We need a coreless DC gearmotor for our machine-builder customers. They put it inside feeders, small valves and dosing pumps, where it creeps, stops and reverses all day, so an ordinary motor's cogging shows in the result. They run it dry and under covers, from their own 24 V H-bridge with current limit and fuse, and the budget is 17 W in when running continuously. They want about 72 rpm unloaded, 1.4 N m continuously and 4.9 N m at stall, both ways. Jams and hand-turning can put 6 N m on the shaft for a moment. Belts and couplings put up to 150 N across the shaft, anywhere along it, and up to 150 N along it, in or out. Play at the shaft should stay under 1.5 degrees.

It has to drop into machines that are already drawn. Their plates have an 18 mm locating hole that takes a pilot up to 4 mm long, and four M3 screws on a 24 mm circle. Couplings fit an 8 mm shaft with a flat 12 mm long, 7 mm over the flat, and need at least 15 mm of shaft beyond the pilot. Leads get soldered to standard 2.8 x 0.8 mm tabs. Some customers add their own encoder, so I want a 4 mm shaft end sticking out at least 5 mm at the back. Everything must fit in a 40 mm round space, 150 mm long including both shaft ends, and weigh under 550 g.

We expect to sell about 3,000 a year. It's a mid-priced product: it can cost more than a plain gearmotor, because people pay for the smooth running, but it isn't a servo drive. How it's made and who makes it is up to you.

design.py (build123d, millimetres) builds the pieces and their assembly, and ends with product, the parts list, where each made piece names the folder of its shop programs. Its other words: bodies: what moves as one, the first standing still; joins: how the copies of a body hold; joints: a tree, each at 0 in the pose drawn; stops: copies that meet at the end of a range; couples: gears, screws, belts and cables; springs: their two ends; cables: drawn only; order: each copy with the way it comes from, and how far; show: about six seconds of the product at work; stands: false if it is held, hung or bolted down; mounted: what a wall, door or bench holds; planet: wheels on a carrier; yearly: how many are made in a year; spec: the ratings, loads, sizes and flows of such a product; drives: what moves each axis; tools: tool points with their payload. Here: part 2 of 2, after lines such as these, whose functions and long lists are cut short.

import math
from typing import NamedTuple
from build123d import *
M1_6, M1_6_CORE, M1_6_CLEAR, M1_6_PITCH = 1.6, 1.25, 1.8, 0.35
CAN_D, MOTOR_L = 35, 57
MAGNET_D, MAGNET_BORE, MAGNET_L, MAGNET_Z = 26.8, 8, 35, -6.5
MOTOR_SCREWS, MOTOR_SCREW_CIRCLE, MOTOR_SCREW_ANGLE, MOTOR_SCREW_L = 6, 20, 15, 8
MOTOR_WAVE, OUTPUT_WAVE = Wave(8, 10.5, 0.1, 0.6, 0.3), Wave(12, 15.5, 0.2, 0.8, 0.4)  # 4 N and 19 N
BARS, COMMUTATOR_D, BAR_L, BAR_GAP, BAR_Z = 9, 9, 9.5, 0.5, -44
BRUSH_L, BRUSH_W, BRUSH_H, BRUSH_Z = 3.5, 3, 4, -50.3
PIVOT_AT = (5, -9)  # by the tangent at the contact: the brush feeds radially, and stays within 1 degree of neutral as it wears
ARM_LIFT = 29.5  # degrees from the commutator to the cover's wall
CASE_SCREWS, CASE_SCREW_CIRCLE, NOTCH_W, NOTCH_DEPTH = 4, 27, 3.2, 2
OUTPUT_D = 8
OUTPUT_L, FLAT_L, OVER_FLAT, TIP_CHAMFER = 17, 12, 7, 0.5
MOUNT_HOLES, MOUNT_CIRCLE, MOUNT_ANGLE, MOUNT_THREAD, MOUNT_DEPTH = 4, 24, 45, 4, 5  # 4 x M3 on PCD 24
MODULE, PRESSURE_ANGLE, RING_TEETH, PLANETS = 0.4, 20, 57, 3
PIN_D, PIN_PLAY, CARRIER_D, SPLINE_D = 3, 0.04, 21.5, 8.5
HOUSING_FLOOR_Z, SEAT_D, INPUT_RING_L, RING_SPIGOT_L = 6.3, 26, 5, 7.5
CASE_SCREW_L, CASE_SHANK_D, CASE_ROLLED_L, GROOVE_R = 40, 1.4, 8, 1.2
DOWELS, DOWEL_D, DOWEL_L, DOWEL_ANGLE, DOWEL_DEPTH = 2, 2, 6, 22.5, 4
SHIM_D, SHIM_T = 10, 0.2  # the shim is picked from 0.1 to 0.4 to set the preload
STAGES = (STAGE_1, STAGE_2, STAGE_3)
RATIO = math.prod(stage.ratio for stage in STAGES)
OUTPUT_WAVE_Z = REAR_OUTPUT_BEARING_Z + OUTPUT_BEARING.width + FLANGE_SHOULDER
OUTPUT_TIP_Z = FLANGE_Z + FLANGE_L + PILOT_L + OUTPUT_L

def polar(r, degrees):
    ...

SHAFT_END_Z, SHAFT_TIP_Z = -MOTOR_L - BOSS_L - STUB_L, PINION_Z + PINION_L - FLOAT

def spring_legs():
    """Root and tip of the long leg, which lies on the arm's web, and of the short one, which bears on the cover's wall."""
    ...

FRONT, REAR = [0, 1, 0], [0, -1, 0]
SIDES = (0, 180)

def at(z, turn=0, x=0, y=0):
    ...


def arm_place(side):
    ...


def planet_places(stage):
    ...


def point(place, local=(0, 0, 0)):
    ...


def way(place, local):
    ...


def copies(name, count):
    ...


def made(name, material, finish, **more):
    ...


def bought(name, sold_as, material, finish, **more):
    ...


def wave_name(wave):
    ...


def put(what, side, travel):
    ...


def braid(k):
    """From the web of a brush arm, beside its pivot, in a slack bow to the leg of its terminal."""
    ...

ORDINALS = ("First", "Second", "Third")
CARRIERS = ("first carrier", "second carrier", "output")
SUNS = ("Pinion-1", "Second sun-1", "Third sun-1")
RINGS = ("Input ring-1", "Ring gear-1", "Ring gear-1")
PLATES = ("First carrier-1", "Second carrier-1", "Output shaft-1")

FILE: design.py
PLANET_SET = [(n, k, f"{ORDINALS[n].lower()} planet {k + 1}", f"{ORDINALS[n]} planet-{k + 1}") for n in range(3) for k in range(PLANETS)]
PINS = [copies(f"{ordinal} planet pin", PLANETS) for ordinal in ORDINALS]
BAR_COPIES = copies("Commutator bar", BARS)
GEAR_STEEL = "case-hardening steel 16MnCr5"
NO_LOAD_RPM = 4800

product = {
    "name": "Coreless DC gearmotor 35 mm, 24 V, with 66:1 planetary gearhead",
    "yearly": 3000,
    "pieces": {
        **made("Can", "mild steel S235", "zinc steel", set=True),
        **made("Front hub", "aluminium 6061-T6", "aluminium"),
        # Magnetised once it stands in the can, with its poles clocked by the can's keyway: in the open, AlNiCo loses its flux
        **bought("Magnet", f"AlNiCo 5 ring magnet {MAGNET_D} x {MAGNET_BORE} x {MAGNET_L}, ground, two poles across the diameter", "AlNiCo", "dark grey steel", grams=131),
        **made("Magnet cover", "brass C260", "brass"),
        **made("Motor shaft", "stainless steel 420", "stainless steel"),
        # A thermoset, which keeps its hold on the bars while their taps are soldered
        **made("Rotor disc", "bakelite", "#4a4a4a plastic"),
        **made("Commutator bar", "copper", "copper"),
        **bought("Winding", "self-bonded skew winding for a coreless motor, 24 V 13 W, 9 x 75 turns of 0.212 mm wire, 10 ohm", "copper", "copper", grams=28),
        **made("Insulating ring", "PBT-GF30 V0", "#4a4a4a plastic"),
        # C3 has 0.008 of radial play or more, of which the front seat's light press takes 0.005
        **bought("Motor bearing inner ring", "ball bearing 694-2Z C3 4x11x4", "bearing steel 100Cr6", "steel", grams=0.5),
        **bought("Motor bearing outer ring", "ball bearing 694-2Z C3 4x11x4", "bearing steel 100Cr6", "steel", grams=1.3),
        **bought("Motor wave washer", wave_name(MOTOR_WAVE), "spring steel", "blackened steel", grams=0.03),
        **made("Shaft collar", "brass C360", "brass"),
        **made("Brush cover", "PBT-GF30 V0", "black plastic"),
        **made("Rear boss", "aluminium 6061-T6", "aluminium"),
        **made("Terminal", "brass C260", "tin", set=True),
        **bought("Brush", "copper-graphite carbon brush 3 x 4 x 4, 3 A, with plated back", "copper-graphite", "#3a3230 plastic", grams=0.2),
        **made("Brush arm", "brass C260", "brass"),
        **made("Brush pivot", "stainless steel 304", "stainless steel"),
        **made("Brush spring", "stainless spring steel 301", "stainless steel", flexible=True),
        **made("Pinion", GEAR_STEEL, "steel"),
        **made("Input housing", "aluminium 6061-T6", "#0f5cb0 anodised aluminium",
               threads=[{"male": False, "d": M1_6, "pitch": M1_6_PITCH, "from": [*at_screw, HOUSING_FLOOR_Z], "to": [*at_screw, 0]}
                        for at_screw in (polar(CASE_SCREW_CIRCLE / 2, k * 360 / CASE_SCREWS) for k in range(CASE_SCREWS))]),
        "Motor screw": {"bought": f"ISO4762 M2x{MOTOR_SCREW_L}"},
        **made("Input ring", "alloy steel 42CrMo4", "steel"),
        **made("Thrust washer", "spring steel", "steel"),
        **made("First planet", GEAR_STEEL, "steel"),
        **made("Second planet", GEAR_STEEL, "steel"),
        **made("Third planet", GEAR_STEEL, "steel"),
        **{f"{ordinal} planet pin": {"bought": f"hardened dowel pin ISO 8734 {PIN_D}x{stage.width + stage.plate:g}", "material": "bearing steel 100Cr6", "finish": "steel"} for ordinal, stage in zip(ORDINALS, STAGES)},
        **made("First carrier", "alloy steel 42CrMo4", "steel"),
        **made("Second carrier", "alloy steel 42CrMo4", "steel"),
        **made("Second sun", GEAR_STEEL, "steel"),
        **made("Third sun", GEAR_STEEL, "steel"),
        # 420 is bought quenched and tempered to about 25 HRC, which ring gear and carrier plate keep
        **made("Output shaft", "stainless steel 420", "stainless steel"),
        **made("Ring gear", "stainless steel 420", "stainless steel"),
        **made("Output flange", "brass C360", "brass"),
        "Dowel": {"bought": f"ISO2338 {DOWEL_D}x{DOWEL_L}"},
        "Output bearing inner ring": {"bought": "BEARING 688"},
        "Output bearing outer ring": {"bought": "BEARING 688"},
        **bought("Output wave washer", wave_name(OUTPUT_WAVE), "spring steel", "blackened steel", grams=0.12),
        **bought("Shim", f"shim washer {OUTPUT_D} x {SHIM_D} x {SHIM_T}", "spring steel", "steel"),
        **bought("Circlip", "circlip DIN 471 8x0.8", "spring steel", "blackened steel", flexible=True),
        **made("Case screw", "bolt steel 23MnB4", "blackened steel",
               threads=[{"male": True, "d": M1_6, "pitch": M1_6_PITCH, "from": [0, 0, CASE_ROLLED_L - CASE_SCREW_L], "to": [0, 0, -CASE_SCREW_L]}]),
    },
    # The thrust washers lie loose, and are listed with the face that they lie on
    "bodies": {
        "frame": ["Can-1"],
        "rotor": ["Motor shaft-1", "Rotor disc-1", *BAR_COPIES, "Winding-1", "Insulating ring-1", *copies("Motor bearing inner ring", 2), *copies("Shaft collar", 2), "Pinion-1"],
        "first carrier": ["First carrier-1", "Second sun-1", *PINS[0], "Thrust washer-2"],
        "second carrier": ["Second carrier-1", "Third sun-1", *PINS[1], "Thrust washer-3"],
        "output": ["Output shaft-1", *PINS[2], *copies("Output bearing inner ring", 2), "Shim-1", "Circlip-1"],
        **{body: [copy] for n, k, body, copy in PLANET_SET},
        **{f"brush arm {k}": [f"Brush arm-{k}", f"Brush-{k}"] for k in (1, 2)},
    },
    "joins": [
        ["Front hub-1", "Can-1", "glue"], ["Magnet-1", "Front hub-1", "glue"], ["Magnet cover-1", "Magnet-1", "glue"],
        ["Motor bearing outer ring-1", "Front hub-1", "press"], ["Can-1", "Brush cover-1", "crimp"], ["Brush cover-1", "Rear boss-1", "overmould"],
        *[[f"{name}-{k}", "Brush cover-1", join] for name, join in (("Terminal", "stake"), ("Brush pivot", "press")) for k in (1, 2)],
        *[[f"Brush-{k}", f"Brush arm-{k}", "solder"] for k in (1, 2)],
        *[["Rotor disc-1", copy, "overmould"] for copy in ("Motor shaft-1", *BAR_COPIES)],
        ["Insulating ring-1", "Motor shaft-1", "glue"], ["Winding-1", "Rotor disc-1", "glue"], *[["Winding-1", copy, "solder"] for copy in BAR_COPIES],
        *[[copy, "Motor shaft-1", "press"] for copy in ("Pinion-1", *copies("Shaft collar", 2))],
        ["Input ring-1", "Input housing-1", "glue"], ["Second sun-1", "First carrier-1", "press"], ["Third sun-1", "Second carrier-1", "press"],
        *[[pin, plate, "press"] for plate, stage_pins in zip(PLATES, PINS) for pin in stage_pins],
        ["Output bearing outer ring-1", "Output flange-1", "press"], ["Circlip-1", "Output shaft-1", "snap"],
    ],
    "joints": [
        {"name": "output", "type": "hinge", "on": "frame", "moves": "output", "at": point(at(OUTPUT_WAVE_Z)), "axis": FRONT},
        # These two carriers have no bearing: they float, centred by their planets
        *[{"name": CARRIERS[n], "type": "hinge", "on": "frame", "moves": CARRIERS[n], "at": point(at(STAGES[n].plate_z)), "axis": FRONT} for n in (1, 0)],
        {"name": "rotor", "type": "hinge", "on": "frame", "moves": "rotor", "at": point(at(0)), "axis": FRONT},
        *[{"name": body, "type": "hinge", "on": CARRIERS[n], "moves": body, "at": point(planet_places(STAGES[n])[k], (0, 0, STAGES[n].width / 2)), "axis": FRONT} for n, k, body, copy in PLANET_SET],
        # 0 is a new brush; over 2 mm of wear the arm follows it 13 degrees further in
        *[{"name": f"brush arm {k + 1}", "type": "hinge", "on": "frame", "moves": f"brush arm {k + 1}", "at": point(at(BRUSH_Z, SIDES[k], *PIVOT_AT)), "axis": REAR, "range": [0, ARM_LIFT]} for k in range(2)],
    ],
    "stops": [{"joint": f"brush arm {k + 1}", "at": 0, "between": [f"Brush-{k + 1}", BAR_COPIES[k * (BARS // 2)]]} for k in range(2)]
    + [{"joint": f"brush arm {k}", "at": ARM_LIFT, "between": [f"Brush arm-{k}", "Brush cover-1"]} for k in (1, 2)],
    "couples": [
        *[{"follows": ("rotor", *CARRIERS)[n], "drive": CARRIERS[n], "ratio": STAGES[n].ratio, "between": [SUNS[n], f"{ORDINALS[n]} planet-1"], "planet": True} for n in (2, 1, 0)],
        *[{"follows": body, "drive": CARRIERS[n], "ratio": -RING_TEETH / STAGES[n].planet, "between": [copy, RINGS[n]], "planet": True} for n, k, body, copy in PLANET_SET],
    ],
    "springs": [{"copy": f"Brush spring-{k + 1}", "from": ["frame", point(at(BRUSH_Z, SIDES[k], *PIVOT_AT), spring_legs()[1][1])],
                 "to": [f"brush arm {k + 1}", point(at(BRUSH_Z, SIDES[k], *PIVOT_AT), spring_legs()[0][1])]} for k in range(2)],
    # One rail: 24 V DC from the machine's H-bridge, 0.7 A rated and 2.3 A stalled, soldered to the two terminals; fuse and stop circuit are the machine's.
    # Terminal-1 (+), braid, Brush arm-1, Brush-1, commutator bar, tap, both halves of the winding, tap, bar, Brush-2, Brush arm-2, braid, Terminal-2 (-).
    # The unit has no brake, encoder, sensor or board.
    # Each braid is soldered at both ends, before the cover goes on.
    "cables": [braid(0), braid(1)],
    # 30 mNm rated and 105 stalled, at 70% through the gears; the speed is unloaded
    "drives": [{"joint": "output", "by": ["Magnet-1", "Winding-1"], "rated": 1.4, "peak": 4.9, "speed": round(6 * NO_LOAD_RPM / RATIO), "brake": False}],
    "tools": [{"on": "Output shaft-1", "at": point(at(OUTPUT_TIP_Z - FLAT_L / 2)), "payload_kg": 15}],  # 150 N across the shaft
    "order": [
        {"put": ["Can-1"]},
        {"group": "magnet unit", "steps": [{"put": ["Front hub-1"]}, put("Magnet-1", REAR, 40), put("Magnet cover-1", REAR, 5)]},
        put("@magnet unit", REAR, 65),  # on a mandrel that centres it in the can while the adhesive cures; then it is magnetised
        put(["Motor bearing outer ring-1", "Motor bearing inner ring-1"], FRONT, 10),
        {"group": "rotor", "steps": [
            {"put": ["Motor shaft-1"]},
            # Shaft and bars lie in the mould, and the disc is moulded round them; likewise the brush cover round its boss
            put("Rotor disc-1", REAR, 30),
            put(BAR_COPIES, REAR, 30),
            put("Winding-1", REAR, 65),  # on a mandrel that centres it on the shaft while the adhesive cures; the taps are soldered, then the track is skimmed
            put("Insulating ring-1", REAR, 15)]},
        put("@rotor", REAR, 75),  # a 4 mm pilot on the pinion's seat enters the front bearing before the winding reaches the can
        put("Shaft collar-1", FRONT, 12),  # pressed to a gauge: it places the rotor
        *[{"group": f"brush {k + 1}", "steps": [{"put": [f"Brush arm-{k + 1}"]}, put(f"Brush-{k + 1}", way(at(0, side), (-1, 0, 0)), 5),
                                                put(f"Brush spring-{k + 1}", way(arm_place(side), (1, 0, 0)), 10)]} for k, side in enumerate(SIDES)],
        {"group": "cover", "steps": [{"put": ["Rear boss-1"]}, put("Brush cover-1", FRONT, 10), put(copies("Terminal", 2), REAR, 12),
                                     put("@brush 1", FRONT, 10), put("@brush 2", FRONT, 10), put(copies("Brush pivot", 2), FRONT, 12)]},
        put("@cover", REAR, 25),  # keyed to the can; two pins of its nest hold the brushes back, and are drawn out once it is seated
        put("Motor wave washer-1", REAR, 15),
        put(["Motor bearing outer ring-2", "Motor bearing inner ring-2"], REAR, 15),
        put("Shaft collar-2", REAR, 10),  # pressed until the wave washer has its fitted height
        # The motor is run both ways with its cover clamped; only then is the rim rolled and staked
        put("Pinion-1", FRONT, 8),  # the rear stub stands on the anvil
        put("Input housing-1", FRONT, 20),
        put(copies("Motor screw", MOTOR_SCREWS), FRONT, 25),  # 0.3 N m, with threadlocker
        put("Input ring-1", FRONT, 16),  # two pins in the screw holes clock it while the adhesive cures
        # Teeth and pins get 1.5 g of synthetic gear grease, which is no piece
        put("Thrust washer-1", FRONT, 16),
        put(copies("First planet", PLANETS), FRONT, 16),
        {"group": "first carrier", "steps": [{"put": ["First carrier-1"]}, put("Second sun-1", FRONT, 6), put(PINS[0], REAR, 6)]},
        put("@first carrier", FRONT, 16),
        put("Ring gear-1", FRONT, 12),
        put("Thrust washer-2", FRONT, 30),
        put(copies("Second planet", PLANETS), FRONT, 30),
        {"group": "second carrier", "steps": [{"put": ["Second carrier-1"]}, put("Third sun-1", FRONT, 6), put(PINS[1], REAR, 6)]},
        put("@second carrier", FRONT, 30),
        put("Thrust washer-3", FRONT, 20),
        put(copies("Third planet", PLANETS), FRONT, 20),
        {"group": "output shaft", "steps": [{"put": ["Output shaft-1"]}, put(PINS[2], REAR, 6)]},
        {"group": "output end", "steps": [
            {"put": ["Output flange-1"]}, put(["Output bearing outer ring-1", "Output bearing inner ring-1"], REAR, 6),
            put("@output shaft", REAR, 40), put("Output wave washer-1", FRONT, 26), put(["Output bearing outer ring-2", "Output bearing inner ring-2"], FRONT, 26),
            put("Shim-1", FRONT, 22), put("Circlip-1", FRONT, 22)]},
        put(copies("Dowel", DOWELS), FRONT, 6),
        put("@output end", FRONT, 20),
        put(copies("Case screw", CASE_SCREWS), FRONT, 45),  # 0.15 N m, crosswise, with threadlocker
    ],
    "show": [{"move": {"output": 360}, "seconds": 3.5, "steady": True}, {"move": {"output": 0}, "seconds": 2.5, "steady": True}],
    "stands": False,
    "mounted": ["Output flange-1"],
    "spec": {
        "grams": 460,  # about 275 for the motor and 185 for the gearhead
        "volts": 24, "watts": 17,
        "size": [CAN_D, OUTPUT_TIP_Z - SHAFT_END_Z, CAN_D],
        "mates": [["Output flange-1", f"PCD {MOUNT_CIRCLE}"]],
        "loads": [*[{"on": "Output shaft-1", "newtons": 150, "way": side, "at": point(at(OUTPUT_TIP_Z - FLAT_L / 2))} for side in ([0, 0, -1], FRONT, REAR)],
                  {"joint": "output", "newton_metres": 6}],  # the gears' brief rating
    },
}
